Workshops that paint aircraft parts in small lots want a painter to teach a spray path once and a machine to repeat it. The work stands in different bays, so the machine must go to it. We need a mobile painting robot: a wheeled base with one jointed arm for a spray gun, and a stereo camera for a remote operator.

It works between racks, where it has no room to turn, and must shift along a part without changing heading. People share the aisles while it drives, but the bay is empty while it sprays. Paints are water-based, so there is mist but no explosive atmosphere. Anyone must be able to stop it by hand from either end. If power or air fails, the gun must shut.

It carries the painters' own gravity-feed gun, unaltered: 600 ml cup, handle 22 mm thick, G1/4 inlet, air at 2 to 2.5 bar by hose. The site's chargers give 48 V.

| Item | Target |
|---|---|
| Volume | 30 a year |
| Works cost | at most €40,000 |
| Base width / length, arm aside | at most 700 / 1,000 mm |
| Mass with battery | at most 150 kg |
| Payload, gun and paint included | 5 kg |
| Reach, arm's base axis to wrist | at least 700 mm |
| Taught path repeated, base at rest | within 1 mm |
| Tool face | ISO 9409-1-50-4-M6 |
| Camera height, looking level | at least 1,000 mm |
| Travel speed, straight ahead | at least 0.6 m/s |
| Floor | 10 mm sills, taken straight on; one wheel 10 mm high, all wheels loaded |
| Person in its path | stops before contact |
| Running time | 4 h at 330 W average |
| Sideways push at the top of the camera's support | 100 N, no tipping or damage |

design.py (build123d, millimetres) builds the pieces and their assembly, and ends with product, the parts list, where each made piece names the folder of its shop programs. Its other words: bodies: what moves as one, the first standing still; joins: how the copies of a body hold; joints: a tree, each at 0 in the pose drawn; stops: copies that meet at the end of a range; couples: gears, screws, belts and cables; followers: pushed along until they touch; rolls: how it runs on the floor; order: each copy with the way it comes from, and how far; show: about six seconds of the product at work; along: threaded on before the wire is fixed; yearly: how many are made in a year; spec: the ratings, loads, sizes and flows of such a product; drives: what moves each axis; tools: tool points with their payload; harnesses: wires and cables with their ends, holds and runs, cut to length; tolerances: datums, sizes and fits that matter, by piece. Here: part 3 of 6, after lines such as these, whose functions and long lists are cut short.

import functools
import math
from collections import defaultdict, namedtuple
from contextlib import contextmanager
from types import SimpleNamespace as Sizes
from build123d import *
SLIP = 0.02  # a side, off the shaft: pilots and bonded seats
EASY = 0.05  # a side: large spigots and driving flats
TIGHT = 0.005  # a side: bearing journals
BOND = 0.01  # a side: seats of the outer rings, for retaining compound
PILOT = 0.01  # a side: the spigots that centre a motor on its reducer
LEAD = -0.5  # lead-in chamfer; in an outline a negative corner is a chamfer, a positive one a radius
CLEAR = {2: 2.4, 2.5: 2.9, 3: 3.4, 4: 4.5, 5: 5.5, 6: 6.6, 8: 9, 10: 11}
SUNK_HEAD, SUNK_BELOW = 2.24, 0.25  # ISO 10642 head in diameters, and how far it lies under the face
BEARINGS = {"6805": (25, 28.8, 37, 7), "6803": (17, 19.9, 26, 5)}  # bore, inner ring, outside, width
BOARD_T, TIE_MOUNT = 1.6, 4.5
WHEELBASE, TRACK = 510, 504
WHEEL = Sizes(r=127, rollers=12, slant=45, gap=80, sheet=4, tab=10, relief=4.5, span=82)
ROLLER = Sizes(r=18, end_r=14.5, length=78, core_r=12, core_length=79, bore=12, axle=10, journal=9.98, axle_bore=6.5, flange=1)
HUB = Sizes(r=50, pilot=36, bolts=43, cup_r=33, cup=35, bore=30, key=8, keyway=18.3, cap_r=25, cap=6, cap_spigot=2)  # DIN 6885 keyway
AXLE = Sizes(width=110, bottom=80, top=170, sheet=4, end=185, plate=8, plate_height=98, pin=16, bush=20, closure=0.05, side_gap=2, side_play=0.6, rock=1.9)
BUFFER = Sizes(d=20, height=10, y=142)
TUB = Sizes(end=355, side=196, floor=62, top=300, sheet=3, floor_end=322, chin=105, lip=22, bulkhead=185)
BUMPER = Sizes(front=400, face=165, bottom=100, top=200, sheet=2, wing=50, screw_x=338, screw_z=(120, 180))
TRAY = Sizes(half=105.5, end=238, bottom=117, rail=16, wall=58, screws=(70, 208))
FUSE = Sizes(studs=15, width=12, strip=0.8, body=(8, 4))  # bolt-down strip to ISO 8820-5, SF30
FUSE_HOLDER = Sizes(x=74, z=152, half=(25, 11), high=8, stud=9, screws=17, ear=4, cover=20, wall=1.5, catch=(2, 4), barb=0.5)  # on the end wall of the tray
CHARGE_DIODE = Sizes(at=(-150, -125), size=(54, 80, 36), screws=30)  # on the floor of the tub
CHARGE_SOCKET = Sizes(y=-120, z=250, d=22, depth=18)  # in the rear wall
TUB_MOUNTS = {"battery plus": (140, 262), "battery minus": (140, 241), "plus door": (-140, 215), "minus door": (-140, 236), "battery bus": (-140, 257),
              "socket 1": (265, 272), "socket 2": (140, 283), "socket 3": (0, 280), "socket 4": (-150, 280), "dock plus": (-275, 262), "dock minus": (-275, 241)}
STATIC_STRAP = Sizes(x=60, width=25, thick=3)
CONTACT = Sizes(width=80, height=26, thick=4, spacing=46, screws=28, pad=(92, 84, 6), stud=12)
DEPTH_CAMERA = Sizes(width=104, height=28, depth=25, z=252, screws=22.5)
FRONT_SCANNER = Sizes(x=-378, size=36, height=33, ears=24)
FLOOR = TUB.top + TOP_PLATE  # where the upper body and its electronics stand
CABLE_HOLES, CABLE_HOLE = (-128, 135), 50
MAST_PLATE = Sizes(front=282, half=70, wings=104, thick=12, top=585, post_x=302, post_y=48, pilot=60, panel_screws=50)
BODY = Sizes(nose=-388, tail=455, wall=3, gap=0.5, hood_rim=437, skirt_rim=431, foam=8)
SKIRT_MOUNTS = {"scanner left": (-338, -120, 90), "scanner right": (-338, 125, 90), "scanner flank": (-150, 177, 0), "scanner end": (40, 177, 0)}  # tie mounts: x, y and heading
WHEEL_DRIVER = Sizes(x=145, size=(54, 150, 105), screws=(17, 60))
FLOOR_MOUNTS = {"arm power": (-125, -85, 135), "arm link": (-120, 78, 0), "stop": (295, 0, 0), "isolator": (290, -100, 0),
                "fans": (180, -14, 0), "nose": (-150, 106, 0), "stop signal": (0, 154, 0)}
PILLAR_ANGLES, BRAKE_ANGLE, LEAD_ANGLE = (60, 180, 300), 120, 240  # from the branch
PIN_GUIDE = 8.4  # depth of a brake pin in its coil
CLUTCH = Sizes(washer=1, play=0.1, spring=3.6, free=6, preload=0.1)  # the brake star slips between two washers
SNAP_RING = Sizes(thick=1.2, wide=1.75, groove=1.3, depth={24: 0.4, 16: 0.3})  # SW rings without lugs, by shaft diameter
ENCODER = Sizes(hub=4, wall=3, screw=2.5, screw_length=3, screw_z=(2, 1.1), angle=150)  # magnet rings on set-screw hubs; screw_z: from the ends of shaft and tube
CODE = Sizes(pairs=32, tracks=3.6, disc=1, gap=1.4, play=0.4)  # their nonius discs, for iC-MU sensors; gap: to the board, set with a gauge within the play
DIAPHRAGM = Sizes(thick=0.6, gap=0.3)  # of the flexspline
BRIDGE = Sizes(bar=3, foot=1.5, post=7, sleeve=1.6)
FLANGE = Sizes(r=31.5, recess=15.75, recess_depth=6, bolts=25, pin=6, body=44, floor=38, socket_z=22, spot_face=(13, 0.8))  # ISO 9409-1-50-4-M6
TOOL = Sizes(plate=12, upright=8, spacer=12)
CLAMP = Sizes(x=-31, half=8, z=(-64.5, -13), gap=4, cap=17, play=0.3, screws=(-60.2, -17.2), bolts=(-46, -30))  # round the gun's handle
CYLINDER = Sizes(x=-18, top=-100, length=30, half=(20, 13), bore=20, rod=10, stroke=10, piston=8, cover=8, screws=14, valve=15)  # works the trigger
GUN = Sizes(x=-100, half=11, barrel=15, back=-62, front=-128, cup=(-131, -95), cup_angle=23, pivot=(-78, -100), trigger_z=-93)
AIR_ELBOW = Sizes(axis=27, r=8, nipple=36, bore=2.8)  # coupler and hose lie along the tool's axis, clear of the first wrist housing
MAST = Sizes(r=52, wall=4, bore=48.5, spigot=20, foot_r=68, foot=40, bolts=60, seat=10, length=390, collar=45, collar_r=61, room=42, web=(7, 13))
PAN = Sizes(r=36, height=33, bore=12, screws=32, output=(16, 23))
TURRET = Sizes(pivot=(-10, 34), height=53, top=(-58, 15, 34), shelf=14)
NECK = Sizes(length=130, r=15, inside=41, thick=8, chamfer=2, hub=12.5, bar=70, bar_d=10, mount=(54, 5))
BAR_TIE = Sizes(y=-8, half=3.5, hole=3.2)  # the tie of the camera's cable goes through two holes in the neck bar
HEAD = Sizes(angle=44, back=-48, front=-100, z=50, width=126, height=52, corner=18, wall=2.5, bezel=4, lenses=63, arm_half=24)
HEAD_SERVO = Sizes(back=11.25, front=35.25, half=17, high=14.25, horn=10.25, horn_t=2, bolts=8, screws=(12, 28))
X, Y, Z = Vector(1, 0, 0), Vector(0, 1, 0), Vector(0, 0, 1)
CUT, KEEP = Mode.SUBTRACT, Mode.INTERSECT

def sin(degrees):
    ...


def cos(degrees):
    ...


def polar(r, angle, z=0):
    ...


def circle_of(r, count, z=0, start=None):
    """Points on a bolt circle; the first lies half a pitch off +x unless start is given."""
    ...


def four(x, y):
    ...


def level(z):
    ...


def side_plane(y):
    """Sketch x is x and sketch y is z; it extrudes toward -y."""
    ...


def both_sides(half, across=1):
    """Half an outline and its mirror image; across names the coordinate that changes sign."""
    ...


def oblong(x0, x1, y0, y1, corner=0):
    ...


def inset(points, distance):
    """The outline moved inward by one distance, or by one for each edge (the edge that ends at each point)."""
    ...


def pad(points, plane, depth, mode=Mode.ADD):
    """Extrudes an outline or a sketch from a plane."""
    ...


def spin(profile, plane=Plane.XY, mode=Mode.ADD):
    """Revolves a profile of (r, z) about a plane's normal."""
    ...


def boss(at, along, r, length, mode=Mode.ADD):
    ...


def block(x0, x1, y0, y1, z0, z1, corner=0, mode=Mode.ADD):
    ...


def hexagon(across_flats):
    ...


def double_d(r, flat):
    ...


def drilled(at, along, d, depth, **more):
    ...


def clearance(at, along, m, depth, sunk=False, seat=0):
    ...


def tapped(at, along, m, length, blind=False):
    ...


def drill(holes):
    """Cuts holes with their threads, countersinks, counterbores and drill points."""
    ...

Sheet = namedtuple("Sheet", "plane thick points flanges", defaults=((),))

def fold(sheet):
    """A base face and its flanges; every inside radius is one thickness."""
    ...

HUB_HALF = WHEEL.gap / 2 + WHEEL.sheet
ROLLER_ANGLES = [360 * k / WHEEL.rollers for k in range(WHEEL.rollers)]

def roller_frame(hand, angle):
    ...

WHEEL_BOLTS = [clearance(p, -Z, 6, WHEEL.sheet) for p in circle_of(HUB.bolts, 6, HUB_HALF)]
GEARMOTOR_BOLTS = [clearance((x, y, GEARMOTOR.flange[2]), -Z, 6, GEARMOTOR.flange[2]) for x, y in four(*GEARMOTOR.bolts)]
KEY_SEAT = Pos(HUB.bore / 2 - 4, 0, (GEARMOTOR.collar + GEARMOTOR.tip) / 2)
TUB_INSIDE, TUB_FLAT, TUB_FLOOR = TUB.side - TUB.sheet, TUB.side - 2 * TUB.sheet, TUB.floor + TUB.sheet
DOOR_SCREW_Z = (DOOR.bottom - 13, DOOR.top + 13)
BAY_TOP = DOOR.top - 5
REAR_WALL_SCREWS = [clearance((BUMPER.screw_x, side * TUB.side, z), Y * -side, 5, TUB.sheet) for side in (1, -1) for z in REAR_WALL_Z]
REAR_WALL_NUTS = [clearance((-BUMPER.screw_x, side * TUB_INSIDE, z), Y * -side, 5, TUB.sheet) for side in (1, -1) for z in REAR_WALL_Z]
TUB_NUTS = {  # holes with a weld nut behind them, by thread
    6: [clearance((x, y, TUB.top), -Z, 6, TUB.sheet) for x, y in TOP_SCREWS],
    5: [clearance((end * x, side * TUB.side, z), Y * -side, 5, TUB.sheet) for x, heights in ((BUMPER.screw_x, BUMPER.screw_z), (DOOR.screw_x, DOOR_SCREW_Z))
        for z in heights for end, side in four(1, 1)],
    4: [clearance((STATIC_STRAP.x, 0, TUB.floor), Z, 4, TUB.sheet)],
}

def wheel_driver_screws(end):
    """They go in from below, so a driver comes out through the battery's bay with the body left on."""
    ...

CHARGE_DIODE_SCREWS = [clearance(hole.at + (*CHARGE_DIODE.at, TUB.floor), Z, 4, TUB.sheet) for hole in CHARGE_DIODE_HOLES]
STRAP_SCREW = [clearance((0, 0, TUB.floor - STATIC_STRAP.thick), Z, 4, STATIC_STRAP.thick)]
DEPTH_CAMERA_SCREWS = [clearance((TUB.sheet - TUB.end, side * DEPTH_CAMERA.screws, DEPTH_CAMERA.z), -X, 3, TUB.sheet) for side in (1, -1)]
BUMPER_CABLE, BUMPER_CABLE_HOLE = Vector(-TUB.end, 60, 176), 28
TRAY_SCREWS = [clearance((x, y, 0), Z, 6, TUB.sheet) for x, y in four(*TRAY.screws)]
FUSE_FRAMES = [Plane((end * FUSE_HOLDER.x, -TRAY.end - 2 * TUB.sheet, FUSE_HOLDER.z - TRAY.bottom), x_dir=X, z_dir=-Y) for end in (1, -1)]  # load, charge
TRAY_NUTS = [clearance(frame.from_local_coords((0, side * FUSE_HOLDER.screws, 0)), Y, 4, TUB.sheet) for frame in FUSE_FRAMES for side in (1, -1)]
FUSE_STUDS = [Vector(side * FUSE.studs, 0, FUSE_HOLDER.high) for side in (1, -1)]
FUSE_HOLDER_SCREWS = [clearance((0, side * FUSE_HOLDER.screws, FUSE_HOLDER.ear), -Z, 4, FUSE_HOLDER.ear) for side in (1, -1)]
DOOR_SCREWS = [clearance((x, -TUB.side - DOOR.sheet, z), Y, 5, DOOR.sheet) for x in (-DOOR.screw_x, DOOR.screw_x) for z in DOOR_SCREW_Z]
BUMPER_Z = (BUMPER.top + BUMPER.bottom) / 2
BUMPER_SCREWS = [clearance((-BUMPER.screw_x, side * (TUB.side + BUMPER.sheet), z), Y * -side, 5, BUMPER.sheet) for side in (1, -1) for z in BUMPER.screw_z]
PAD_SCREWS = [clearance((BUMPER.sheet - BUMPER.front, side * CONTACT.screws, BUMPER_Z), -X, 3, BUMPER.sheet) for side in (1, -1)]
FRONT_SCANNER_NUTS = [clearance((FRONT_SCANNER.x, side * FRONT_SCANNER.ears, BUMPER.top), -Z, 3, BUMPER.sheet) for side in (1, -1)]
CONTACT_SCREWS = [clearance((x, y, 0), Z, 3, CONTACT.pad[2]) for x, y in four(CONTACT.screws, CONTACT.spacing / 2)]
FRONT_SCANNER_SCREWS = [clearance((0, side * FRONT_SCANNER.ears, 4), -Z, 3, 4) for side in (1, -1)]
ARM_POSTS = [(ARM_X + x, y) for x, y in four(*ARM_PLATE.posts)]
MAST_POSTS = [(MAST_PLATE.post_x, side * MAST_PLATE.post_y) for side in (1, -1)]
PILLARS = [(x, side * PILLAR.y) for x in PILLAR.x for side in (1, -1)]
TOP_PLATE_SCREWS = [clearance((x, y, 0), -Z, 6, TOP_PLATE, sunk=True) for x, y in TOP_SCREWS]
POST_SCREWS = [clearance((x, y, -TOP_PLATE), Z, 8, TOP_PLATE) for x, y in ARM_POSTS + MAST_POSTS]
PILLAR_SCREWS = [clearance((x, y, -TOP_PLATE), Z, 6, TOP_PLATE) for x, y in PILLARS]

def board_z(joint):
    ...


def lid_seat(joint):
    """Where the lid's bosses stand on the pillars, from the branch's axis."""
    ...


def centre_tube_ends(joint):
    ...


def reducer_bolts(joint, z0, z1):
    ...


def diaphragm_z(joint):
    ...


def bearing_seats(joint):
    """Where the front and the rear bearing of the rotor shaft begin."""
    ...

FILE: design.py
def motor_spigot(joint):
    """Radius and end of the spigot that centres the motor in the reducer's flange."""
    return joint.race + 1 - PILOT, diaphragm_z(joint)[1] + DIAPHRAGM.gap


def motor_case_profile(joint):
    _, _, outside, width = BEARINGS[joint.bearing]
    seat, front, flange, floor = outside / 2 + BOND, joint.gear_z[2], joint.gear - EASY, bearing_seats(joint)[0] + width
    spigot, end = motor_spigot(joint)
    return [(seat - 1.5, front), (spigot - 3, front), (spigot - 3, end), (spigot, end, -0.3), (spigot, front),
            (flange, front, LEAD), (flange, joint.seat_z, LEAD), (joint.case, joint.seat_z), (joint.case, joint.case_z, -0.3),
            (joint.stator, joint.case_z, -0.3), (joint.stator, joint.stator_z[0]), (joint.stator - 2, joint.stator_z[0]), (joint.stator - 2, floor),
            (seat, floor, LEAD), (seat, floor - width), (seat - 1.5, floor - width)]


def motor_case_holes(joint):
    return [*reducer_bolts(joint, joint.gear_z[2], joint.seat_z),
            *[tapped(polar(joint.pillars, a, joint.case_z), -Z, joint.pillar_m, 2 * joint.pillar_m + 1, blind=True) for a in PILLAR_ANGLES]]


def make_motor_case(joint):
    with BuildPart() as case:
        spin(motor_case_profile(joint))
        drill(motor_case_holes(joint))
    return case.part


def end_shield_profile(joint):
    _, _, outside, width = BEARINGS[joint.bearing]
    seat, front = outside / 2 + BOND, bearing_seats(joint)[1]
    floor = front + width + 0.3  # clear of the rear bearing: the front one locates the shaft
    return [(seat, front, LEAD), (joint.stator - PILOT, front, LEAD), (joint.stator - PILOT, joint.case_z), (joint.case, joint.case_z), (joint.case, joint.shield_z, -0.3),
            (seat - 1.5, joint.shield_z), (seat - 1.5, floor), (seat, floor)]


def end_shield_holes(joint):
    thick = joint.shield_z - bearing_seats(joint)[1]
    ears = [Vector(joint.ears[0], side * joint.ears[1], joint.shield_z).rotate(Axis.Z, BRAKE_ANGLE) for side in (1, -1)]
    return [*[drilled(polar(joint.pillars, a, joint.shield_z), -Z, joint.pillar_m + 0.2, joint.shield_z - joint.case_z) for a in PILLAR_ANGLES],
            *[tapped(p, -Z, 2.5, thick) for p in ears], drilled(polar(joint.lead[0], LEAD_ANGLE, joint.shield_z), -Z, joint.lead[1], thick)]


def make_end_shield(joint):
    with BuildPart() as shield:
        spin(end_shield_profile(joint))
        drill(end_shield_holes(joint))
    return shield.part


def make_lead_grommet(joint):
    r, foot = joint.lead[1] / 2, bearing_seats(joint)[1] - joint.shield_z
    with BuildPart() as grommet:
        spin([(r - 0.6, foot - 0.7), (r, foot - 0.7), (r + 0.5, foot), (r, foot), (r, 0), (r + 0.7, 0), (r + 0.7, 0.8), (r - 0.6, 0.8, 0.6)])
    return grommet.part


def make_stator(joint):
    with BuildPart() as stator:
        spin(oblong(joint.gap, joint.stator - SLIP, *joint.stator_z, LEAD))
        with BuildSketch(level(joint.stator_z[0])):  # slot openings
            with PolarLocations(joint.gap, 12):
                Rectangle(3, 1.5)
        extrude(amount=joint.stator_z[1] - joint.stator_z[0], mode=CUT)
    return stator.part


def rotor_seat(joint):
    return round(BEARINGS[joint.bearing][1] / 2)


def make_rotor(joint):
    with BuildPart() as rotor:
        spin(oblong(rotor_seat(joint), joint.gap - 0.5, joint.stator_z[0] + 2, joint.stator_z[1] - 1, LEAD))
    return rotor.part


def shaft_end(joint):
    return board_z(joint) - CODE.gap - CODE.disc - CODE.play


def clutch_z(joint):
    """Where each piece of the clutch begins: washer, star, washer, spring, washer and snap ring."""
    upper = joint.star_z + joint.star[2]
    top = upper + CLUTCH.washer + CLUTCH.spring
    return joint.star_z - CLUTCH.washer, joint.star_z, upper, upper + CLUTCH.washer, top, top + CLUTCH.washer


def ring_groove(joint):
    """Its radius and its two flanks; the spring holds the ring against the second."""
    flank = clutch_z(joint)[-1] + SNAP_RING.thick
    return joint.shaft - SNAP_RING.depth[2 * joint.shaft], flank - SNAP_RING.groove, flank


def rotor_shaft_profile(joint):
    bore, _, _, width = BEARINGS[joint.bearing]
    (front, rear), journal, seat, end, collar = bearing_seats(joint), bore / 2 + TIGHT, rotor_seat(joint) - SLIP, joint.shaft - SLIP, joint.stator_z[0]
    nose, tip, cam, bush = joint.inner_seal[0], 0.5 - joint.inner_seal[2], joint.shaft + 2 * TIGHT, shaft_end(joint) - joint.bush[1]
    return [(joint.shaft_bore, tip), (nose, tip, LEAD), (nose, 1), (cam, 1, -0.3), (cam, front - 1), (journal, front - 0.5), (journal, front + width), (seat, front + width), (seat, collar),
            (rotor_seat(joint) + 1.5, collar), (rotor_seat(joint) + 1.5, collar + 2), (seat, collar + 2), (seat, rear, -0.3), (journal, rear),
            (journal, clutch_z(joint)[0]), (end, clutch_z(joint)[0]), (end, shaft_end(joint), -0.3),
            (joint.bush[0], shaft_end(joint), -0.3), (joint.bush[0], bush), (joint.shaft_bore, bush)]


def make_rotor_shaft(joint):
    with BuildPart() as shaft:
        spin(rotor_shaft_profile(joint))
        spin(oblong(ring_groove(joint)[0], joint.shaft, *ring_groove(joint)[1:]), mode=CUT)
        for z0, z1 in ((1, joint.cam_z), (clutch_z(joint)[0], shaft_end(joint))):  # flats for the wave generator and the clutch washers
            for side in (1, -1):
                block(-joint.shaft, joint.shaft, side * joint.flat, side * 2 * joint.shaft, z0, z1, mode=CUT)
    return shaft.part


def make_brake_star(joint):
    root, tip, thick = joint.star
    with BuildPart() as star:
        with BuildSketch() as sketch:
            Circle(root)
            for angle in (30, 90, 150):
                Rectangle(2 * tip, 1.5 * thick, rotation=angle)
            fillet(sketch.vertices().filter_by(lambda v: abs(v.Y) > 0.1), thick / 3)
            Circle(joint.shaft + CLUTCH.play, mode=CUT)
        extrude(amount=thick)
    return star.part


def make_clutch_washer(joint):
    with BuildPart() as washer:
        with BuildSketch():
            Circle(joint.solenoid[0] - 0.6)
            add(double_d(joint.shaft + CLUTCH.play, joint.flat + CLUTCH.play), mode=CUT)
        extrude(amount=CLUTCH.washer)
    return washer.part


def make_wave_spring(joint):
    (turns, strip), r = joint.spring, joint.solenoid[0] - 0.6
    pitch = (CLUTCH.spring + 2 * CLUTCH.preload) / turns
    wave = both_sides([(r + 1, 1), (0.9 * r, 1), (0.62 * r, 0), (0.54 * r, 0), (0.05 * r, 1)], across=0)
    with BuildPart() as spring:
        for turn in range(turns):
            under = [(x, turn * pitch - CLUTCH.preload + (crest + turn) % 2 * (pitch - strip)) for x, crest in wave]
            pad(under + [(x, z + strip) for x, z in reversed(under)], side_plane(r + 1), 2 * r + 2)
        spin(oblong(joint.shaft + 0.25, r, -1, CLUTCH.spring + 1), mode=KEEP)
    return spring.part


def make_snap_ring(joint):
    r = ring_groove(joint)[0]
    with BuildPart() as ring:
        spin(oblong(r, r + SNAP_RING.wide, 0, SNAP_RING.thick))
        block(-1.5, 1.5, 0, 2 * r, 0, SNAP_RING.thick, mode=CUT)
    return ring.part


def solenoid_screws(joint):
    return [clearance((joint.ears[0], side * joint.ears[1], joint.shield_z + 1), -Z, 2.5, 1) for side in (1, -1)]


def coil_z(joint):
    return joint.star_z + joint.star[2] + 1.5


def make_brake_solenoid(joint):
    (near, far), (x, y) = joint.solenoid, joint.ears
    with BuildPart() as solenoid:
        block(x - 3, far, -y - 3, y + 3, joint.shield_z, joint.shield_z + 1, 2)
        block(near, far, -3, 3, joint.shield_z, joint.shield_z + 1)  # the pin lands here
        block(far - 2, far, -5.5, 5.5, joint.shield_z + 1, coil_z(joint))
        block(near, far, -5.5, 5.5, coil_z(joint), coil_z(joint) + 9)
        boss((joint.pin[0], 0, coil_z(joint)), Z, joint.pin[1] / 2, PIN_GUIDE, CUT)
        drill(solenoid_screws(joint))
    return solenoid.part


def make_brake_pin(joint):
    with BuildPart() as pin:
        r = joint.pin[1] / 2 - SLIP
        spin([(0, -1), (r, -1, LEAD), (r, PIN_GUIDE), (0, PIN_GUIDE)], Plane((joint.pin[0], 0, coil_z(joint))))
    return pin.part


def motor_ring_hole(joint):
    return tapped((0, joint.code_hub, shaft_end(joint) - ENCODER.screw_z[0]), -Y, ENCODER.screw, joint.code_hub - joint.shaft)


def make_motor_encoder_ring(joint):
    face = board_z(joint) - CODE.gap
    with BuildPart() as ring:
        spin(oblong(joint.shaft, joint.code_hub, shaft_end(joint) - ENCODER.hub, face))
        spin(oblong(*joint.code, face - CODE.disc, face))
        drill([motor_ring_hole(joint)])
    return ring.part


def output_ring_hole(joint):
    return tapped((0, joint.tube[1] + ENCODER.wall, centre_tube_ends(joint)[1] - ENCODER.screw_z[1]), -Y, ENCODER.screw, ENCODER.wall)


def make_output_encoder_ring(joint):
    """Its rounded collar covers the tube's edge."""
    face, end, bore, r = board_z(joint) + BOARD_T + CODE.gap, centre_tube_ends(joint)[1] + CODE.play, joint.tube[1], joint.tube[1] + ENCODER.wall
    with BuildPart() as ring:
        spin([(bore, face), (r, face), (r, end + 1.2, 1), (joint.tube[0], end + 1.2, 1), (joint.tube[0], end), (bore, end)])
        spin(oblong(*joint.code, face, face + CODE.disc))
        drill([output_ring_hole(joint)])
    return ring.part


def bridge_posts(housing):
    """The middles of the two posts that the bus is tied to: over the centre tube, and beside the board's flat."""
    joint = housing.joint
    z = centre_tube_ends(joint)[1] + 2.5 + BRIDGE.post / 2 + housing.axis - joint.axis
    return [Vector(0, 0, z), Vector((joint.board_flat + joint.room) / 2, 0, z)]


def make_cable_bridge(housing):
    """It stands on the board, round two of the lid's pillars, and takes the twist of the bus off the plugs."""
    joint, half, (inner, outer) = housing.joint, BRIDGE.bar / 2, bridge_posts(housing)
    bottom, deck, flats = board_z(joint) + BOARD_T, inner.Z + BRIDGE.post / 2, 2 * joint.pillar_m - 0.5
    top = lid_seat(joint) + housing.axis - 0.2
    arms = min(deck, top - BRIDGE.bar)
    with BuildPart() as bridge:
        block(-half, outer.X + half, -half, half, deck, deck + BRIDGE.bar)
        for post in (inner, outer):
            block(post.X - half, post.X + half, -half, half, deck - BRIDGE.post, deck, 0.8)
            block(post.X - half - 1, post.X + half + 1, -half, half, deck - BRIDGE.post, deck - BRIDGE.post + BRIDGE.foot, 0.8)
        for angle in PILLAR_ANGLES[::2]:
            pillar = polar(joint.pillars, angle, bottom)
            pad([(pillar.X / 2 - 2, 0), (pillar.X / 2 + 2, 0), (pillar.X + 2, pillar.Y), (pillar.X - 2, pillar.Y)], level(arms), deck + BRIDGE.bar - arms)
            boss(pillar, Z, flats / 2 + 0.4 + BRIDGE.sleeve, top - bottom)
            pad(hexagon(flats + 0.4), Plane(pillar, x_dir=polar(1, angle + 30), z_dir=Z), top - bottom, CUT)
            boss(polar(joint.pillars, angle, top), Z, joint.pillar_m + 2.5, BRIDGE.bar, CUT)  # room for the lid's boss
    return bridge.part


def make_joint_board(joint):
    with BuildPart() as laminate:
        with BuildSketch():
            Circle(joint.board)
            with Locations((joint.board_flat, 0)):  # the bus passes here on its way to the branch
                Rectangle(joint.board, 2 * joint.board, align=(Align.MIN, Align.CENTER), mode=CUT)
            Circle(joint.tube[1] + 1, mode=CUT)
            with Locations(*[polar(joint.pillars, a) for a in PILLAR_ANGLES]):
                Circle(joint.pillar_m / 2 + 0.1, mode=CUT)
        extrude(amount=BOARD_T)
    return laminate.part


# ================================================================ tool
TOOL_PLATE_OUTLINE = [(-FLANGE.r, -FLANGE.r, FLANGE.r - 1), (FLANGE.r, -FLANGE.r, FLANGE.r - 1), (FLANGE.r, FLANGE.r, 2), (-FLANGE.r, FLANGE.r, 2)]
TOOL_PILOT = 4
TOOL_BOLTS = [clearance(p, Z, 6, TOOL.plate, seat=4) for p in circle_of(FLANGE.bolts, 4, -TOOL.plate)]
UPRIGHT_SPOTS = [(side * 8, -TOOL.plate / 2) for side in (1, -1)]
TOOL_PLATE_HOLES = [*TOOL_BOLTS, drilled((FLANGE.bolts, 0, -TOOL.plate), Z, FLANGE.pin + 0.1, TOOL.plate),
                    *[tapped((x, FLANGE.r, z), -Y, 5, 10, blind=True) for x, z in UPRIGHT_SPOTS]]


def make_tool_plate():
    with BuildPart() as plate:
        pad(TOOL_PLATE_OUTLINE, Plane.XY, -TOOL.plate)
        spin([(0, 0), (FLANGE.recess - SLIP, 0), (FLANGE.recess - SLIP, TOOL_PILOT, LEAD), (0, TOOL_PILOT)])
        drill(TOOL_PLATE_HOLES)
    return plate.part


UPRIGHT_FACE = FLANGE.r + TOOL.upright
UPRIGHT_SHEET = Sheet(side_plane(UPRIGHT_FACE), TOOL.upright, [(30, 0, 4), (-22, 0, 4), (-41, -22, 6), (-41, -54, 6), (-12, -60, 8), (-12, -92, 8), (-40, -104, 6), (-40, -123, 6), (30, -123, 6)])
UPRIGHT_SCREWS = [clearance((x, UPRIGHT_FACE, z), -Y, 5, TOOL.upright) for x, z in UPRIGHT_SPOTS]
SADDLE_SCREWS = [clearance((CLAMP.x, UPRIGHT_FACE, z), -Y, 5, TOOL.upright) for z in CLAMP.bolts]
CYLINDER_SPOTS = [(CYLINDER.x + side * CYLINDER.screws, CYLINDER.top - CYLINDER.length / 2) for side in (1, -1)]
CYLINDER_SCREWS = [clearance((x, UPRIGHT_FACE, z), -Y, 4, TOOL.upright) for x, z in CYLINDER_SPOTS]


def make_tool_upright():
    with BuildPart() as upright:
        fold(UPRIGHT_SHEET)
        drill(UPRIGHT_SCREWS + SADDLE_SCREWS + CYLINDER_SCREWS)
    return upright.part


# Saddle and cap squeeze the flanks of the gun's handle, which stays as it is sold: the air runs through it.
HANDLE = [(0, -19, 5), (-48, -22, 40), (-92, -52, 20), (-108, -70, 5), (-108, -92), (-84, -92), (-74, -72, 12), (-45, -60, 30), (2, -45, 5)]
HANDLE_SEAT = inset([p[:2] for p in HANDLE[:2] + HANDLE[-2:]], -CLAMP.play)
CLAMP_OUTLINE = oblong(CLAMP.x - CLAMP.half, CLAMP.x + CLAMP.half, *CLAMP.z, 2)
CLAMP_SCREWS = [clearance((CLAMP.x, -CLAMP.cap, z), Y, 4, CLAMP.cap - CLAMP.gap / 2) for z in CLAMP.screws]
SADDLE_HOLES = [*[tapped((CLAMP.x, CLAMP.gap / 2, z), Y, 4, 13, blind=True) for z in CLAMP.screws], *[tapped((CLAMP.x, FLANGE.r, z), -Y, 5, 10, blind=True) for z in CLAMP.bolts]]


def make_gun_saddle():
    with BuildPart() as saddle:
        pad(CLAMP_OUTLINE, side_plane(FLANGE.r), FLANGE.r - CLAMP.gap / 2)
        pad(HANDLE_SEAT, side_plane(GUN.half), GUN.half, CUT)
        drill(SADDLE_HOLES)
    return saddle.part


def make_saddle_cap():
    with BuildPart() as cap:
        pad(CLAMP_OUTLINE, side_plane(-CLAMP.gap / 2), CLAMP.cap - CLAMP.gap / 2)
        pad(HANDLE_SEAT, side_plane(0), GUN.half, CUT)
        drill(CLAMP_SCREWS)
    return cap.part


SPACER_LENGTH = FLANGE.r - CYLINDER.half[1]
SPACER_PROFILE = [(CLEAR[4] / 2, 0), (TOOL.spacer / 2, 0, -0.3), (TOOL.spacer / 2, SPACER_LENGTH, -0.3), (CLEAR[4] / 2, SPACER_LENGTH)]


def make_cylinder_spacer():
    with BuildPart() as spacer:
        spin(SPACER_PROFILE)
    return spacer.part


GUN_AXIS = Plane((GUN.x, 0, 0))
INLET = Plane((1, 0, -32), x_dir=Y, z_dir=(13, 0, 1))
G_QUARTER = Sizes(d=13.16, pitch=1.337, length=8)  # G1/4, ISO 228
BRANCH = Plane(INLET.from_local_coords((-17, 0, 7)), z_dir=-INLET.x_dir)
NIPPLE = Plane(INLET.from_local_coords((0, 0, AIR_ELBOW.axis)), x_dir=Y, z_dir=-INLET.y_dir)
CUP_AXIS = Plane((GUN.cup[0], 0, GUN.cup[1]), x_dir=Y, z_dir=(-cos(GUN.cup_angle), 0, sin(GUN.cup_angle)))


def make_gun_body():
    with BuildPart() as gun:
        pad(HANDLE, side_plane(GUN.half), 2 * GUN.half)
        fillet([edge for face in gun.faces().filter_by(Axis.Y) for edge in face.edges()], 4)
        spin([(0, GUN.front), (GUN.barrel + 2, GUN.front), (GUN.barrel + 2, GUN.front + 14), (GUN.barrel, GUN.front + 20), (GUN.barrel - 1, GUN.back, 4), (0, GUN.back)], GUN_AXIS)
        boss(CUP_AXIS.origin, -CUP_AXIS.z_dir, 9, 30)
        block(GUN.x + 10, GUN.pivot[0] + 5, -9, 9, GUN.pivot[1] - 6, GUN.pivot[1] + 6)  # fork of the trigger
        block(GUN.pivot[0] - 6, GUN.pivot[0] + 6, -6.1, 6.1, GUN.pivot[1] - 7, GUN.pivot[1] + 7, mode=CUT)
        boss((GUN.pivot[0], -8, GUN.pivot[1]), Y, 1.5, 16)
        boss(INLET.origin, -INLET.z_dir, G_QUARTER.d / 2, G_QUARTER.length + 2, CUT)
    return gun.part


def make_gun_trigger():
    (x, z), under = GUN.pivot, GUN.trigger_z
    with BuildPart() as trigger:
        pad([(x - 4, z - 4, 3), (x + 8, z - 4, 6), (x + 26, under, 15), (-10, under, 1), (-10, under + 4, 1), (x + 25, under + 4, 15), (x + 7, z + 4, 6), (x - 4, z + 4, 3)], side_plane(6), 12)
        boss((x, -8, z), Y, 1.55, 16, CUT)
    return trigger.part


def make_air_cap():
    with BuildPart() as cap:
        spin([(0, GUN.front), (18, GUN.front, -1), (18, GUN.front - 14, -2), (11, GUN.front - 14), (9, GUN.front - 19), (0.5, GUN.front - 20), (0.5, GUN.front - 15), (0, GUN.front - 15)], GUN_AXIS)
        for side in (1, -1):  # fan-air horns
            pad([(GUN.x + side * x, GUN.front - z) for x, z in ((6, 13), (15, 13), (14, 28), (10, 28))], side_plane(4), 8)
    return cap.part


def make_gun_knob():
    with BuildPart() as knob:
        spin([(0, GUN.back), (4, GUN.back), (4, GUN.back + 10), (7, GUN.back + 10), (7, GUN.back + 22, -1), (0, GUN.back + 22)], Plane((GUN.x - 5, 0, 0)))
    return knob.part


def make_fan_knob():
    a, b = (Vector(x, 0, z) for x, z, _ in HANDLE[1:3])
    with BuildPart() as knob:
        spin([(0, 0), (4, 0), (4, 3), (6.5, 3), (6.5, 13, -1), (0, 13)], Plane(a + (b - a) * 0.6, z_dir=Y.cross(b - a)))
    return knob.part


def make_air_inlet():
    """G1/4 swivel elbow with a quick-coupling plug for the air hose of the spray booth, and a push-in branch for the trigger's valve."""
    r, length, elbow = G_QUARTER.d / 2, G_QUARTER.length, AIR_ELBOW
    with BuildPart() as inlet:
        pad(hexagon(15), INLET, 14)
        spin([(0, -length), (r, -length, LEAD), (r, 16), (elbow.r, 16), (elbow.r, elbow.axis + elbow.r, 1.5), (0, elbow.axis + elbow.r)], INLET)
        spin([(0, 0), (6, 0), (6, 18), (4.5, 19), (4.5, 22), (6, 23), (6, 26), (4, 28), (4, elbow.nipple), (0, elbow.nipple)], NIPPLE)
        boss(BRANCH.origin, -BRANCH.z_dir, 4.2, 13)
        boss(INLET.origin - INLET.z_dir * length, INLET.z_dir, elbow.bore + 0.5, length + elbow.axis + 4, CUT)
        boss(NIPPLE.origin, NIPPLE.z_dir, elbow.bore, elbow.nipple, CUT)
        boss(BRANCH.origin, -BRANCH.z_dir, 1.25, 17, CUT)
    return inlet.part


def make_paint_cup():
    with BuildPart() as cup:
        spin([(4, 0), (10, 0), (10, 8), (42, 42, 20), (52, 140), (50.5, 140), (40.5, 42.8, 18.5), (4, 4)], CUP_AXIS)
    return cup.part


def make_cup_lid():
    with BuildPart() as lid:
        spin([(0, 149), (50.5, 144), (50.5, 140), (52.1, 140), (52.1, 131), (56, 131, 1), (56, 148, 4), (11, 153), (10, 163, 3), (0, 163)], CUP_AXIS)
    return lid.part


# Air from the gun's inlet pushes the trigger. Without current or air the valve vents, and the springs of cylinder and trigger shut the gun.
CYLINDER_HOLES = [tapped((x, CYLINDER.half[1], z), -Y, 4, 10, blind=True) for x, z in CYLINDER_SPOTS]
CYLINDER_AXIS = Plane((CYLINDER.x, 0, CYLINDER.top))
PISTON_REST = -CYLINDER.cover - CYLINDER.stroke - CYLINDER.piston
VALVE_FACE = CYLINDER.x + CYLINDER.half[0] + CYLINDER.valve


def make_trigger_cylinder():
    c, (long, wide) = CYLINDER, CYLINDER.half
    with BuildPart() as cylinder:
        block(c.x - long, c.x + long, -wide, wide, c.top - c.length, c.top, 3)
        spin([(0, 0), (c.rod / 2, 0), (c.rod / 2, -c.cover), (c.bore / 2, -c.cover), (c.bore / 2, PISTON_REST), (0, PISTON_REST)], CYLINDER_AXIS, CUT)
        boss((c.x, 0, c.top - c.cover - 1), -Y, 0.75, wide, CUT)  # vent of the spring's side
        drill(CYLINDER_HOLES)
    return cylinder.part


def make_trigger_rod():
    c, tip = CYLINDER, GUN.trigger_z - CYLINDER.top
    rod, piston = c.rod / 2 - SLIP, c.bore / 2 - SLIP
    with BuildPart() as ram:
        spin([(0, PISTON_REST), (piston, PISTON_REST), (piston, PISTON_REST + c.piston), (rod, PISTON_REST + c.piston), (rod, tip, 4), (0, tip)], CYLINDER_AXIS)
    return ram.part


def make_trigger_valve():
    c = CYLINDER
    with BuildPart() as valve:
        block(VALVE_FACE - c.valve, VALVE_FACE, -10, 10, c.top - c.length, c.top, 1.5)
    return valve.part


# ================================================================ mast and head
MAST_TUBE_HOLES = [clearance(polar(MAST.r, a, z), polar(-1, a), 4, MAST.r - MAST.bore, sunk=True) for z in (MAST.spigot / 2, MAST.length - MAST.spigot / 2) for a in (0, 120, 240)]


def mast_spigot_holes(z):
    return [tapped(polar(MAST.bore - EASY, a, z), polar(-1, a), 4, MAST.bore - MAST.room) for a in (0, 120, 240)]

MAST_PILOT, MAST_SPIGOT = MAST_PLATE.pilot / 2 - SLIP, MAST.bore - EASY
MAST_FOOT_PROFILE = [(24, -4, -1), (MAST_PILOT, -4, LEAD), (MAST_PILOT, 0), (MAST.foot_r, 0, LEAD), (MAST.foot_r, 11, 2), (MAST.r + 3, 22, 20), (MAST.r, MAST.foot), (MAST_SPIGOT, MAST.foot),
                     (MAST_SPIGOT, MAST.foot + MAST.spigot, LEAD), (MAST.room, MAST.foot + MAST.spigot, -1), (MAST.room, 16), (24, 6)]
MAST_BOLTS = [clearance(p, -Z, 6, MAST.seat) for p in circle_of(MAST.bolts, 4, MAST.seat, start=0)]
MAST_NOTCH = 13


def make_mast_foot():
    with BuildPart() as foot:
        spin(MAST_FOOT_PROFILE)
        with BuildSketch(level(MAST.seat)):
            with PolarLocations(MAST.bolts + 10, 4):
                SlotCenterToCenter(20, MAST_NOTCH)
        extrude(amount=MAST.foot, mode=CUT)
        drill(MAST_BOLTS + mast_spigot_holes(MAST.foot + MAST.spigot / 2))
    return foot.part


MAST_TUBE_END = [(MAST.r - MAST.wall, MAST.spigot + 1), (MAST.bore, MAST.spigot + 1), (MAST.bore, 0, LEAD), (MAST.r, 0)]
MAST_TUBE_PROFILE = MAST_TUBE_END + [(p[0], MAST.length - p[1], *p[2:]) for p in reversed(MAST_TUBE_END)]


def make_mast_tube():
    with BuildPart() as tube:
        spin(MAST_TUBE_PROFILE)
        drill(MAST_TUBE_HOLES)
    return tube.part


MAST_COLLAR_PROFILE = [(MAST.room, -MAST.spigot, -1), (MAST_SPIGOT, -MAST.spigot, LEAD), (MAST_SPIGOT, 0), (MAST.r, 0), (MAST.collar_r, 30, 30), (MAST.collar_r, MAST.collar, LEAD),
                       (54, MAST.collar, LEAD), (54, 32), (48, MAST.web[1]), (26, MAST.web[1]), (26, MAST.web[0], -1), (MAST.room, MAST.web[0])]
PAN_SCREWS = [clearance(p, Z, 3, MAST.web[1] - MAST.web[0]) for p in circle_of(PAN.screws, 4, MAST.web[0])]


def make_mast_collar():
    with BuildPart() as collar:
        spin(MAST_COLLAR_PROFILE)
        drill(PAN_SCREWS + mast_spigot_holes(-MAST.spigot / 2))
    return collar.part


PAN_CASE_HOLES = [tapped(p, Z, 3, 7, blind=True) for p in circle_of(PAN.screws, 4)]
PAN_OUTPUT_HOLES = [tapped((x, y, PAN.height), -Z, 3, 7) for x, y in four(*PAN.output)]


def make_pan_actuator():
    with BuildPart() as case:
        spin([(PAN.bore, 0, 1.5), (PAN.r, 0, LEAD), (PAN.r, PAN.height - 7.1, LEAD), (16.05, PAN.height - 7.1), (16.05, 3), (PAN.bore, 3)])
        drill(PAN_CASE_HOLES)
    return case.part


def make_pan_output():
    with BuildPart() as output:
        spin([(PAN.bore, 3.1), (16, 3.1), (16, PAN.height - 7), (PAN.r - 2, PAN.height - 7), (PAN.r - 2, PAN.height, LEAD), (PAN.bore, PAN.height, 1)])
        drill(PAN_OUTPUT_HOLES)
    return output.part


# A head servo: y is its axis, x runs along its body, its sockets are on +z and its screws on -z.
HEAD_SERVO_HOLES = [tapped((x, 0, -HEAD_SERVO.high), Z, 2.5, 5.5, blind=True) for x in HEAD_SERVO.screws]
HORN_Y = HEAD_SERVO.half + HEAD_SERVO.horn_t
HORN_SPOTS = [(p.X, p.Y) for p in circle_of(HEAD_SERVO.bolts, 3, start=0)]
HEAD_HORN_HOLES = [tapped((x, side * HORN_Y, z), Y * -side, 2.5, HEAD_SERVO.horn_t + 2) for side in (1, -1) for x, z in HORN_SPOTS]


def make_head_servo():
    s = HEAD_SERVO
    with BuildPart() as servo:
        pad(oblong(-s.back, s.front, -s.high, s.high, -2), side_plane(s.half), 2 * s.half)
        boss((0, -s.half, 0), Y, 4.05, 2 * s.half, CUT)
        for side in (1, -1):
            boss((0, side * s.half, 0), Y * -side, s.horn + 0.1, 2.1, CUT)
        drill(HEAD_SERVO_HOLES)
    return servo.part


def make_head_servo_horn():
    with BuildPart() as horn:
        boss((0, -HORN_Y, 0), Y, 4, 2 * HORN_Y)
        for side in (1, -1):
            boss((0, side * HORN_Y, 0), Y * -side, HEAD_SERVO.horn, HEAD_SERVO.horn_t + 2)
        drill(HEAD_HORN_HOLES)
    return horn.part


SERVO_SEAT = TURRET.pivot[1] - HEAD_SERVO.high
TURRET_SCREWS = [clearance((x, y, 6), -Z, 3, 6) for x, y in four(*PAN.output)]
LIFT_SERVO_SCREWS = [clearance((TURRET.pivot[0] - x, 0, 0), Z, 2.5, SERVO_SEAT, seat=SERVO_SEAT - 3.75) for x in HEAD_SERVO.screws]


def make_turret():
    (x, z), (front, back, half), s = TURRET.pivot, TURRET.top, HEAD_SERVO
    r, over = MAST.collar_r, TURRET.height + 1
    with BuildPart() as turret:
        spin([(0, 0), (r, 0), (r, TURRET.shelf - 4, 20), (-front - 2, TURRET.height, 8), (0, TURRET.height)])
        pad([(back, over), (back + 22, TURRET.shelf + 2, 6), (r + 1, TURRET.shelf - 6), (r + 1, over)], side_plane(r + 1), 2 * r + 2, CUT)
        for side in (1, -1):  # recesses for the neck links
            pad([(x - 22, over), (x - 22, TURRET.shelf, 16), (r + 1, TURRET.shelf), (r + 1, over)], side_plane(side * half), -side * r, CUT)
        block(x - s.front - 0.4, r, -s.half - 0.4, s.half + 0.4, SERVO_SEAT, over, mode=CUT)
        pad(oblong(x - NECK.hub - 1, x + NECK.hub + 1, z - NECK.hub - 1, over + 20, NECK.hub), side_plane(r), 2 * r, CUT)
        boss((0, 0, 0), Z, PAN.bore, SERVO_SEAT - 4, CUT)  # cable way
        block(x + s.back + 0.5, 22, -10, 10, 0, over, 4, CUT)
        for hole in TURRET_SCREWS:
            boss(hole.at, Z, 3.25, over, CUT)
        drill(TURRET_SCREWS + LIFT_SERVO_SCREWS)
    return turret.part


NECK_OUTLINE = oblong(-NECK.r, NECK.length + NECK.r, -NECK.r, NECK.r, NECK.r)
NECK_SCREWS = [clearance((end + x, y, NECK.thick), -Z, 2.5, NECK.thick, seat=3.5) for end in (0, NECK.length) for x, y in HORN_SPOTS]
NECK_BAR_SCREW = [clearance((NECK.bar, 0, NECK.thick), -Z, 4, NECK.thick, seat=4.5)]


def make_neck_link():
    with BuildPart() as link:
        pad(NECK_OUTLINE, Plane.XY, NECK.thick)
        chamfer(link.faces().sort_by(Axis.Z)[-1].edges(), NECK.chamfer)
        drill(NECK_SCREWS + NECK_BAR_SCREW)
    return link.part


NECK_HUB_PROFILE = [(0, 0), (NECK.hub, 0, LEAD), (NECK.hub, NECK.inside - HORN_Y, LEAD), (0, NECK.inside - HORN_Y)]
NECK_HUB_HOLES = [clearance((x, y, 0), Z, 2.5, NECK.inside - HORN_Y) for x, y in HORN_SPOTS]


def make_neck_hub():
    with BuildPart() as hub:
        spin(NECK_HUB_PROFILE)
        drill(NECK_HUB_HOLES)
    return hub.part


NECK_BAR_HOLES = [*[tapped((0, 0, side * NECK.inside), Z * -side, 4, 8, blind=True) for side in (1, -1)],
                  *[drilled((0, -NECK.bar_d / 2, BAR_TIE.y + side * BAR_TIE.half), Y, BAR_TIE.hole, NECK.bar_d) for side in (1, -1)]]


def make_neck_bar():
    with BuildPart() as bar:
        Cylinder(NECK.bar_d / 2, 2 * NECK.inside)
        drill(NECK_BAR_HOLES)
    return bar.part


# The head is drawn about its tilt axis.
TILT_SERVO = Plane((0, 0, 0), x_dir=(-cos(HEAD.angle), 0, sin(HEAD.angle)), z_dir=(-sin(HEAD.angle), 0, -cos(HEAD.angle)))
HEAD_ROOF = 18
TILT_SERVO_SCREWS = [clearance(TILT_SERVO.from_local_coords((x, 0, -HEAD_ROOF)), TILT_SERVO.z_dir, 2.5, HEAD_ROOF - HEAD_SERVO.high) for x in HEAD_SERVO.screws]
CASE_SCREWS = [drilled((HEAD.back - HEAD.wall, side * 17, HEAD.z + 3), X, 3.2, HEAD.wall) for side in (1, -1)]
BEZEL_SCREWS = [drilled((HEAD.front - HEAD.bezel, side * 53, HEAD.z), X, 3.2, HEAD.bezel, seat=(6.2, 2)) for side in (1, -1)]
CAMERA_SCREWS = [drilled((HEAD.front + 8 + BOARD_T, side * 12, HEAD.z), -X, 3.2, BOARD_T) for side in (1, -1)]


def head_plane(x):
    return Plane((x, 0, HEAD.z), x_dir=Y, z_dir=X)


def head_outline(depth):
    return inset(oblong(-HEAD.width / 2, HEAD.width / 2, -HEAD.height / 2, HEAD.height / 2, HEAD.corner), depth)


def make_head_arm():
    s, half = HEAD_SERVO, HEAD.arm_half
    across = lambda y: Plane(TILT_SERVO.location * side_plane(y).location)
    with BuildPart() as arm:
        pad(oblong(-17, 100, -HEAD_ROOF, 14, 9), across(half), 2 * half)
        fillet([edge for face in arm.faces().filter_by(Axis.Y) for edge in face.edges()], 2.5)
        split(bisect_by=head_plane(HEAD.back), keep=Keep.TOP)
        pad(oblong(-s.back - 0.4, s.front + 0.4, -s.high, 20), across(s.half + 0.4), 2 * s.half + 0.8, CUT)
        pad(oblong(-NECK.hub - 1, NECK.hub + 1, -NECK.hub - 1, 40, NECK.hub), across(half), 2 * half, CUT)
        pad(oblong(s.front - 2, 90, -10, 20), across(9), 18, CUT)  # cable way
        drill([drilled((HEAD.back, hole.at.Y, hole.at.Z), X, 2.3, 8) for hole in CASE_SCREWS] + TILT_SERVO_SCREWS)
    return arm.part


def make_camera_case():
    depth = HEAD.back - HEAD.front
    with BuildPart() as case:
        pad(head_outline(0), head_plane(HEAD.front), depth)
        fillet(case.faces().sort_by(Axis.X)[-1].edges(), 4)
        pad(head_outline(HEAD.wall), head_plane(HEAD.front), depth - HEAD.wall, CUT)
        for hole in BEZEL_SCREWS:
            y = hole.at.Y
            pad(oblong(*sorted((y - math.copysign(4, y), y + math.copysign(8.5, y))), -4, 4, 1), head_plane(HEAD.front), depth - HEAD.wall)
        pad(oblong(-8, 8, -16, 2, 3), head_plane(HEAD.back), -HEAD.wall, CUT)
        drill([drilled((HEAD.front, hole.at.Y, hole.at.Z), X, 2.3, 9) for hole in BEZEL_SCREWS] + CASE_SCREWS)
    return case.part


def make_camera_bezel():
    with BuildPart() as bezel:
        pad(head_outline(0), head_plane(HEAD.front), -HEAD.bezel)
        fillet(bezel.faces().sort_by(Axis.X)[0].edges(), 3)
        for side in (1, -1):
            z = side * (HEAD.height / 2 - HEAD.wall - 1.3)
            pad(oblong(-40, 40, z - 1, z + 1), head_plane(HEAD.front), 3)  # lips that centre it in the case
            spin([(0, 1), (7.5, 1), (7.5, -1.5), (11, -HEAD.bezel - 1), (0, -HEAD.bezel - 1)], Plane((HEAD.front, side * HEAD.lenses / 2, HEAD.z), z_dir=X), CUT)
        for hole in CAMERA_SCREWS:
            boss((HEAD.front, hole.at.Y, HEAD.z), X, 3.5, 8)
        drill([drilled((HEAD.front + 8, hole.at.Y, HEAD.z), -X, 2.3, 8.5) for hole in CAMERA_SCREWS] + BEZEL_SCREWS)
    return bezel.part


def make_stereo_camera():
    with BuildPart() as camera:
        pad(oblong(-43, 43, -13, 13, 2), head_plane(HEAD.front + 8), BOARD_T)
        pad(oblong(-5, 5, -9, -4), head_plane(HEAD.front + 8), BOARD_T + 4)  # socket
        for side in (1, -1):
            spin([(0, 8), (7, 8), (7, -2), (5, -2), (4, -1), (0, -1.5)], Plane((HEAD.front, side * HEAD.lenses / 2, HEAD.z), z_dir=X))
        drill(CAMERA_SCREWS)
    return camera.part


# ================================================================ where each copy goes, and in what order
PLACES, BODIES = defaultdict(list), defaultdict(list, chassis=[])
FASTENERS, MOUNTS, JOINS, JOINTS, STOPS, COUPLES, DRIVES, TYRES = {}, {}, [], [], [], [], [], []
BENCHES = [[]]  # the order of assembly, and above it the groups that are being built aside
SCREW_NAMES = {"ISO4762": "Cap screw", "ISO7380": "Button screw", "ISO10642": "Countersunk screw", "ISO4017": "Hexagon bolt", "TAPPING": "Tapping screw"}
CAP, BUTTON, SUNK, HEXAGON, TAPPING = SCREW_NAMES
LOCK = ", locking patch"  # the rollers shake the whole robot, so every machine screw comes with a polyamide patch to DIN 267-28


def numbers(vector):
    return [round(v, 5) + 0.0 for v in Vector(vector)]


def spot(frame, point=(0, 0, 0)):
    return (frame * Pos(Vector(point))).position


def way(frame, direction=Z):
    return spot(frame, direction) - spot(frame)


def put(name, frame, body="chassis"):
    PLACES[name].append(frame)
    BODIES[body].append(f"{name}-{len(PLACES[name])}")
    return BODIES[body][-1]


def step(copies, source=None, travel=0, **more):
    BENCHES[-1].append({"put": copies, **({} if source is None else {"from": numbers(source), "travel": travel}), **more})


def fit(name, frame, source=None, travel=0, body="chassis", **joins):
    """Puts one copy in a step of its own; joins name the copies that it is fastened to, and how."""
    copy = put(name, frame, body)
    step([copy], source, travel)
    JOINS.extend([copy, other, kind] for kind, others in joins.items() for other in ([others] if isinstance(others, str) else others))
    return copy


@contextmanager
def aside(name, source=None, travel=0, **more):
    BENCHES.append([])
    yield
    steps = BENCHES.pop()
    BENCHES[-1].append({"group": name, "steps": steps})
    step(["@" + name], source, travel, **more)


def screw_down(standard, m, length, frame, holes, body="chassis", well=0):
    """A screw in each hole of the piece that stands at frame; well: how deep the heads lie."""
    size = f"{'' if standard == TAPPING else 'M'}{m}x{length}"
    name, steps = f"{SCREW_NAMES[standard]} {size}{'' if standard == TAPPING else LOCK}", defaultdict(list)
    FASTENERS[name] = {"bought": f"{standard} {size}"}
    for hole in holes:
        head = hole.at + hole.along * (hole.seat[1] if hole.seat else SUNK_BELOW if hole.sink else 0)
        steps[tuple(numbers(way(frame, -hole.along)))].append(put(name, frame * Plane(head, z_dir=-hole.along).location, body))
    for source, screws in steps.items():
        step(screws, source, length + max(hole.seat[1] if hole.seat else well for hole in holes) + 3)


def weld_nuts(m, frame, holes, host):
    """A nut, spot-welded to the far side of each hole."""
    steps = defaultdict(list)
    for hole in holes:
        nut = put(f"Weld nut M{m}", frame * Plane(hole.at + hole.along * hole.depth, z_dir=hole.along).location)
        steps[tuple(numbers(way(frame, hole.along)))].append(nut)
        JOINS.append([nut, host, "weld"])
    for source, nuts in steps.items():
        step(nuts, source, 45)


def tie_mount(name, host, at, normal, along, body="chassis", travel=20):
    frame = Plane(at, x_dir=along, z_dir=normal).location
    MOUNTS[name] = fit("Tie mount", frame, normal, travel, body, glue=host), frame


HERE = Location()


# ---------------------------------------------------------------- chassis
def drive_frame(end, side):
    return Plane((end * WHEELBASE / 2, side * AXLE.end, WHEEL.r), x_dir=X * -side, z_dir=Y * side).location


def build_axle(end, body):
    channel = fit("Axle channel", Pos(end * WHEELBASE / 2, 0, WHEEL.r), body=body)
    for side in (-1, 1):  # MIG fillet welds, as between all the plates of the chassis
        fit("Drive plate", drive_frame(end, side), Y * side, 30, body, weld=channel)
    return channel


tub = fit("Tub", HERE)
PIVOT_HALF = AXLE.width / 2 + AXLE.side_gap + TUB.sheet
bulkheads = [fit("Bulkhead", Pos(x, 0, WHEEL.r), X * math.copysign(1, x), 200, weld=tub) for x in (
    (AXLE.width - WHEELBASE) / 2, -(AXLE.width + WHEELBASE) / 2 - TUB.sheet, WHEELBASE / 2 - PIVOT_HALF, WHEELBASE / 2 + PIVOT_HALF - TUB.sheet)]
for m, holes in TUB_NUTS.items():
    weld_nuts(m, HERE, holes, tub)
OVER_BULKHEAD = TUB.bulkhead - WHEEL.r + AXLE.plate_height / 2 + 3
with aside("front axle", path=[[0, 0, OVER_BULKHEAD], [-200, 0, 0]]):
    front_channel = build_axle(-1, "chassis")
JOINS.extend([front_channel, bulkhead, "weld"] for bulkhead in bulkheads[:2])  # stitches, 40 mm or more from the finished seats
TRAY_AT = Pos(0, 0, TRAY.bottom)
with aside("battery tray", -Y, 500):
    tray = fit("Battery tray", TRAY_AT, weld=tub)
    weld_nuts(4, TRAY_AT, TRAY_NUTS, tray)
front_wall = fit("Front wall", HERE, -X, 80, weld=tub)
REAR = Rot(0, 0, 180)
buffers = [fit("Axle buffer", Pos(WHEELBASE / 2, side * BUFFER.y, TUB_FLOOR) * Rot(180, 0, 0), Z, 260, glue=tub) for side in (-1, 1)]
PIVOT = Plane((WHEELBASE / 2, 0, WHEEL.r), x_dir=Y, z_dir=X).location
with aside("rear axle", path=[[0, 0, OVER_BULKHEAD], [200, 0, 0]]):
    rear_channel = build_axle(1, "rear axle")
    for turn in (0, 180):
        frame = PIVOT * Rot(turn, 0, 0) * Pos(0, 0, AXLE.width / 2)
        fit("Axle bush", frame, way(frame), 20, "rear axle", press=rear_channel)
fit("Axle pin", PIVOT * Pos(0, 0, PIVOT_HALF), X, 200)
fit("Locknut M12", PIVOT * Rot(180, 0, 0) * Pos(0, 0, PIVOT_HALF), -X, 25)
with aside("rear wall", X, 80):
    weld_nuts(5, REAR, REAR_WALL_NUTS, fit("Rear wall", REAR))
    CHARGE_SOCKET_AT = Plane((TUB.end, CHARGE_SOCKET.y, CHARGE_SOCKET.z), x_dir=Y, z_dir=X).location
    fit("Charge socket", CHARGE_SOCKET_AT, X, 30)
    fit("Panel nut M22", CHARGE_SOCKET_AT * Pos(0, 0, -3 - TUB.sheet), -X, 30)
fit("Rear bumper", REAR, X, 80)
screw_down(BUTTON, 5, 12, REAR, BUMPER_SCREWS)
screw_down(BUTTON, 5, 12, HERE, REAR_WALL_SCREWS)
JOINTS.append({"name": "axle rock", "type": "hinge", "on": "chassis", "moves": "rear axle", "at": numbers(spot(PIVOT)), "axis": [1, 0, 0],
               "range": [-AXLE.rock, AXLE.rock], "holds_by": "load"})  # an uneven floor rocks it
STOPS.extend({"joint": "axle rock", "at": side * AXLE.rock, "between": [rear_channel, buffer]} for side, buffer in zip((1, -1), buffers))

CORNERS = {"front left": (-1, -1), "front right": (-1, 1), "rear left": (1, -1), "rear right": (1, 1)}
for corner, (end, side) in CORNERS.items():
    frame, axle, wheel = drive_frame(end, side), "chassis" if end < 0 else "rear axle", corner + " wheel"
    motor, shaft = put("Wheel gearmotor", frame, axle), put("Gearmotor shaft", frame, wheel)
    step([motor, shaft], Y * side, 200)
    screw_down(CAP, 6, 16, frame, GEARMOTOR_BOLTS, axle)
    fit("Wheel key", frame * KEY_SEAT, way(frame, X), 20, wheel, press=shaft)
    JOINTS.append({"name": wheel, "type": "hinge", "on": axle, "moves": wheel, "at": [end * WHEELBASE / 2, side * TRACK / 2, WHEEL.r], "axis": [0, 1, 0]})
    DRIVES.append({"joint": wheel, "by": [motor, shaft], "rated": 57, "peak": 114, "speed": 318, "brake": True})
for end in (-1, 1):
    fit("Wheel driver", Pos(end * WHEEL_DRIVER.x, 0, TUB_FLOOR), Z, 260)
    screw_down(BUTTON, 4, 10, HERE, wheel_driver_screws(end))
fit("Static strap", Pos(STATIC_STRAP.x, 0, 0), -Z, 20)
screw_down(BUTTON, 4, 10, Pos(STATIC_STRAP.x, 0, 0), STRAP_SCREW)
fit("Charge diode", Pos(*CHARGE_DIODE.at, TUB_FLOOR), Z, 260)
screw_down(BUTTON, 4, 10, HERE, CHARGE_DIODE_SCREWS)
for name, (x, z) in TUB_MOUNTS.items():
    tie_mount(name, tub, (x, -TUB_INSIDE, z), Y, X, travel=45)
tie_mount("release link", tub, (0, TUB_INSIDE, DOOR_SCREW_Z[1]), -Y, X, travel=45)
fit("Edge strip", Pos(0, TUB.sheet / 2 - TUB.side, BAY_TOP), -Z, 20, glue=tub)
BATTERY_AT = Pos(0, 0, TRAY.bottom + TUB.sheet)
fit("Battery", BATTERY_AT, Y, 560)  # it stays unplugged until all else is wired and shut
screw_down(BUTTON, 6, 16, TRAY_AT, TRAY_SCREWS)
FUSES = {name: TRAY_AT * frame.location for name, frame in zip(("Main fuse", "Charge fuse"), FUSE_FRAMES)}
holders = []
for name, frame in FUSES.items():
    holders.append(fit("Fuse holder", frame, -Y, 20))
    screw_down(BUTTON, 4, 12, frame, FUSE_HOLDER_SCREWS)
    fit(name, frame * Pos(0, 0, FUSE_HOLDER.high), -Y, 20)
for holder, frame in zip(holders, FUSES.values()):
    step([put("Locknut M5", frame * Pos(stud + Z * FUSE.strip)) for stud in FUSE_STUDS], -Y, 20)
    fit("Fuse cover", frame, -Y, 30, snap=holder)
for name, y in (("charge plus", 80), ("charge minus", 59), ("front scanner", 38)):
    tie_mount(name, front_wall, (TUB.sheet - TUB.end, y, 228), X, Z)
fit("Bumper grommet", Plane(BUMPER_CABLE, z_dir=X).location, X, 20, snap=front_wall)

DEPTH_CAMERA_AT = Plane((-TUB.end, 0, DEPTH_CAMERA.z), x_dir=-Y, z_dir=-X).location
fit("Depth camera", DEPTH_CAMERA_AT, -X, 40)
screw_down(CAP, 3, 8, HERE, DEPTH_CAMERA_SCREWS)
PAD_AT = Plane((-BUMPER.front, 0, BUMPER_Z), x_dir=-Y, z_dir=-X).location
CONTACT_STUDS = [PAD_AT * Pos(0, side * CONTACT.spacing / 2, CONTACT.pad[2] - CONTACT.stud) * Rot(0, 180, 0) for side in (1, -1)]
with aside("front bumper", -X, 80):
    weld_nuts(3, HERE, FRONT_SCANNER_NUTS, fit("Front bumper", HERE))
    with aside("docking contacts", -X, 20):
        fit("Contact pad", PAD_AT)
        for side in (1, -1):
            fit("Docking contact", PAD_AT * Pos(0, side * CONTACT.spacing / 2, CONTACT.pad[2]), -X, 20)
        screw_down(CAP, 3, 10, PAD_AT, CONTACT_SCREWS)
        for stud in CONTACT_STUDS:
            fit("Contact stud", stud * Pos(0, 0, -CONTACT.stud), X, 20)
            screw_down(CAP, 4, 6, stud, [clearance((0, 0, 0), -Z, 4, 0)])
    screw_down(CAP, 3, 8, HERE, PAD_SCREWS)
    fit("Front scanner", Pos(FRONT_SCANNER.x, 0, BUMPER.top), Z, 30)
    screw_down(CAP, 3, 10, Pos(FRONT_SCANNER.x, 0, BUMPER.top), FRONT_SCANNER_SCREWS)
screw_down(BUTTON, 5, 12, HERE, BUMPER_SCREWS)


def shut_door(frame):
    fit("Battery door", frame, way(frame, -Y), 110)
    screw_down(BUTTON, 5, 12, frame, DOOR_SCREWS)


shut_door(REAR)

# ---------------------------------------------------------------- wheels
for corner, (end, side) in CORNERS.items():
    frame, wheel, hand, tyres = drive_frame(end, side) * Pos(0, 0, TRACK / 2 - AXLE.end), corner + " wheel", end * side, []
    with aside(wheel, Y * side, 120):
        fit("Wheel hub", frame, body=wheel)
        for plate in (frame, frame * Rot(180, 0, 0)):
            fit("Right-hand wheel plate" if hand > 0 else "Left-hand wheel plate", plate, way(plate), 40, wheel)
            screw_down(BUTTON, 6, 16, plate, WHEEL_BOLTS, wheel)
        for k, angle in enumerate(ROLLER_ANGLES):
            at, roller = frame * roller_frame(hand, angle), f"{corner} roller {k + 1}"
            with aside(roller, way(at, X), 60):
                core = fit("Roller core", at, body=roller)
                tyres.append(fit("Roller tyre", at, way(at), 90, roller, overmould=core))  # it is moulded in place, not slid on
                for bearing in (at * Rot(turn, 0, 0) * Pos(0, 0, ROLLER.core_length / 2) for turn in (0, 180)):
                    fit("Roller bearing", bearing, way(bearing), 15, roller, press=core)
                fit("Roller axle", at, way(at), 90, wheel)
            fit("Roller screw", at * Pos(0, 0, WHEEL.span / 2 + WHEEL.sheet), way(at), 120, wheel)
            fit("Locknut M6", at * Rot(180, 0, 0) * Pos(0, 0, WHEEL.span / 2 + WHEEL.sheet), -way(at), 25, wheel)
            JOINTS.append({"name": roller, "type": "hinge", "on": wheel, "moves": roller, "at": numbers(spot(at)), "axis": numbers(way(at))})
    fit("Hub cap", frame * Pos(0, 0, HUB_HALF), Y * side, 20, wheel)
    screw_down(HEXAGON, 10, 25, frame, [clearance((0, 0, HUB_HALF + HUB.cap), -Z, 10, HUB.cap)], wheel)
    TYRES.append([wheel, *tyres])

# ---------------------------------------------------------------- frame, electronics and body
ON_FLOOR = Pos(0, 0, FLOOR)
with aside("frame", Z, 60):
    top_plate = fit("Top plate", ON_FLOOR)
    step([put("Arm post", Pos(x, y, FLOOR)) for x, y in ARM_POSTS] + [put("Mast post", Pos(x, y, FLOOR)) for x, y in MAST_POSTS], Z, 20)
    screw_down(CAP, 8, 25, ON_FLOOR, POST_SCREWS)
    step([put("Front deck pillar" if x < 0 else "Rear deck pillar", Pos(x, y, FLOOR)) for x, y in PILLARS], Z, 20)
    screw_down(CAP, 6, 20, ON_FLOOR, PILLAR_SCREWS)
    for x in CABLE_HOLES:
        fit("Grommet", Pos(x, 0, TUB.top), Z, 20, snap=top_plate)
    for name, (x, y, heading) in FLOOR_MOUNTS.items():
        tie_mount(name, top_plate, (x, y, FLOOR), Z, polar(1, heading))
screw_down(SUNK, 6, 20, ON_FLOOR, TOP_PLATE_SCREWS)
with aside("skirt", Z, 290):
    skirt = fit("Skirt", HERE)
    fit("Scanner niche", HERE, Z, 130, glue=skirt)
    fit("Scanner pod", HERE, Z, 130, glue=skirt)
    for name, (x, y, heading) in SKIRT_MOUNTS.items():
        tie_mount(name, skirt, (x, y, FLOOR + BODY.wall), Z, polar(1, heading))
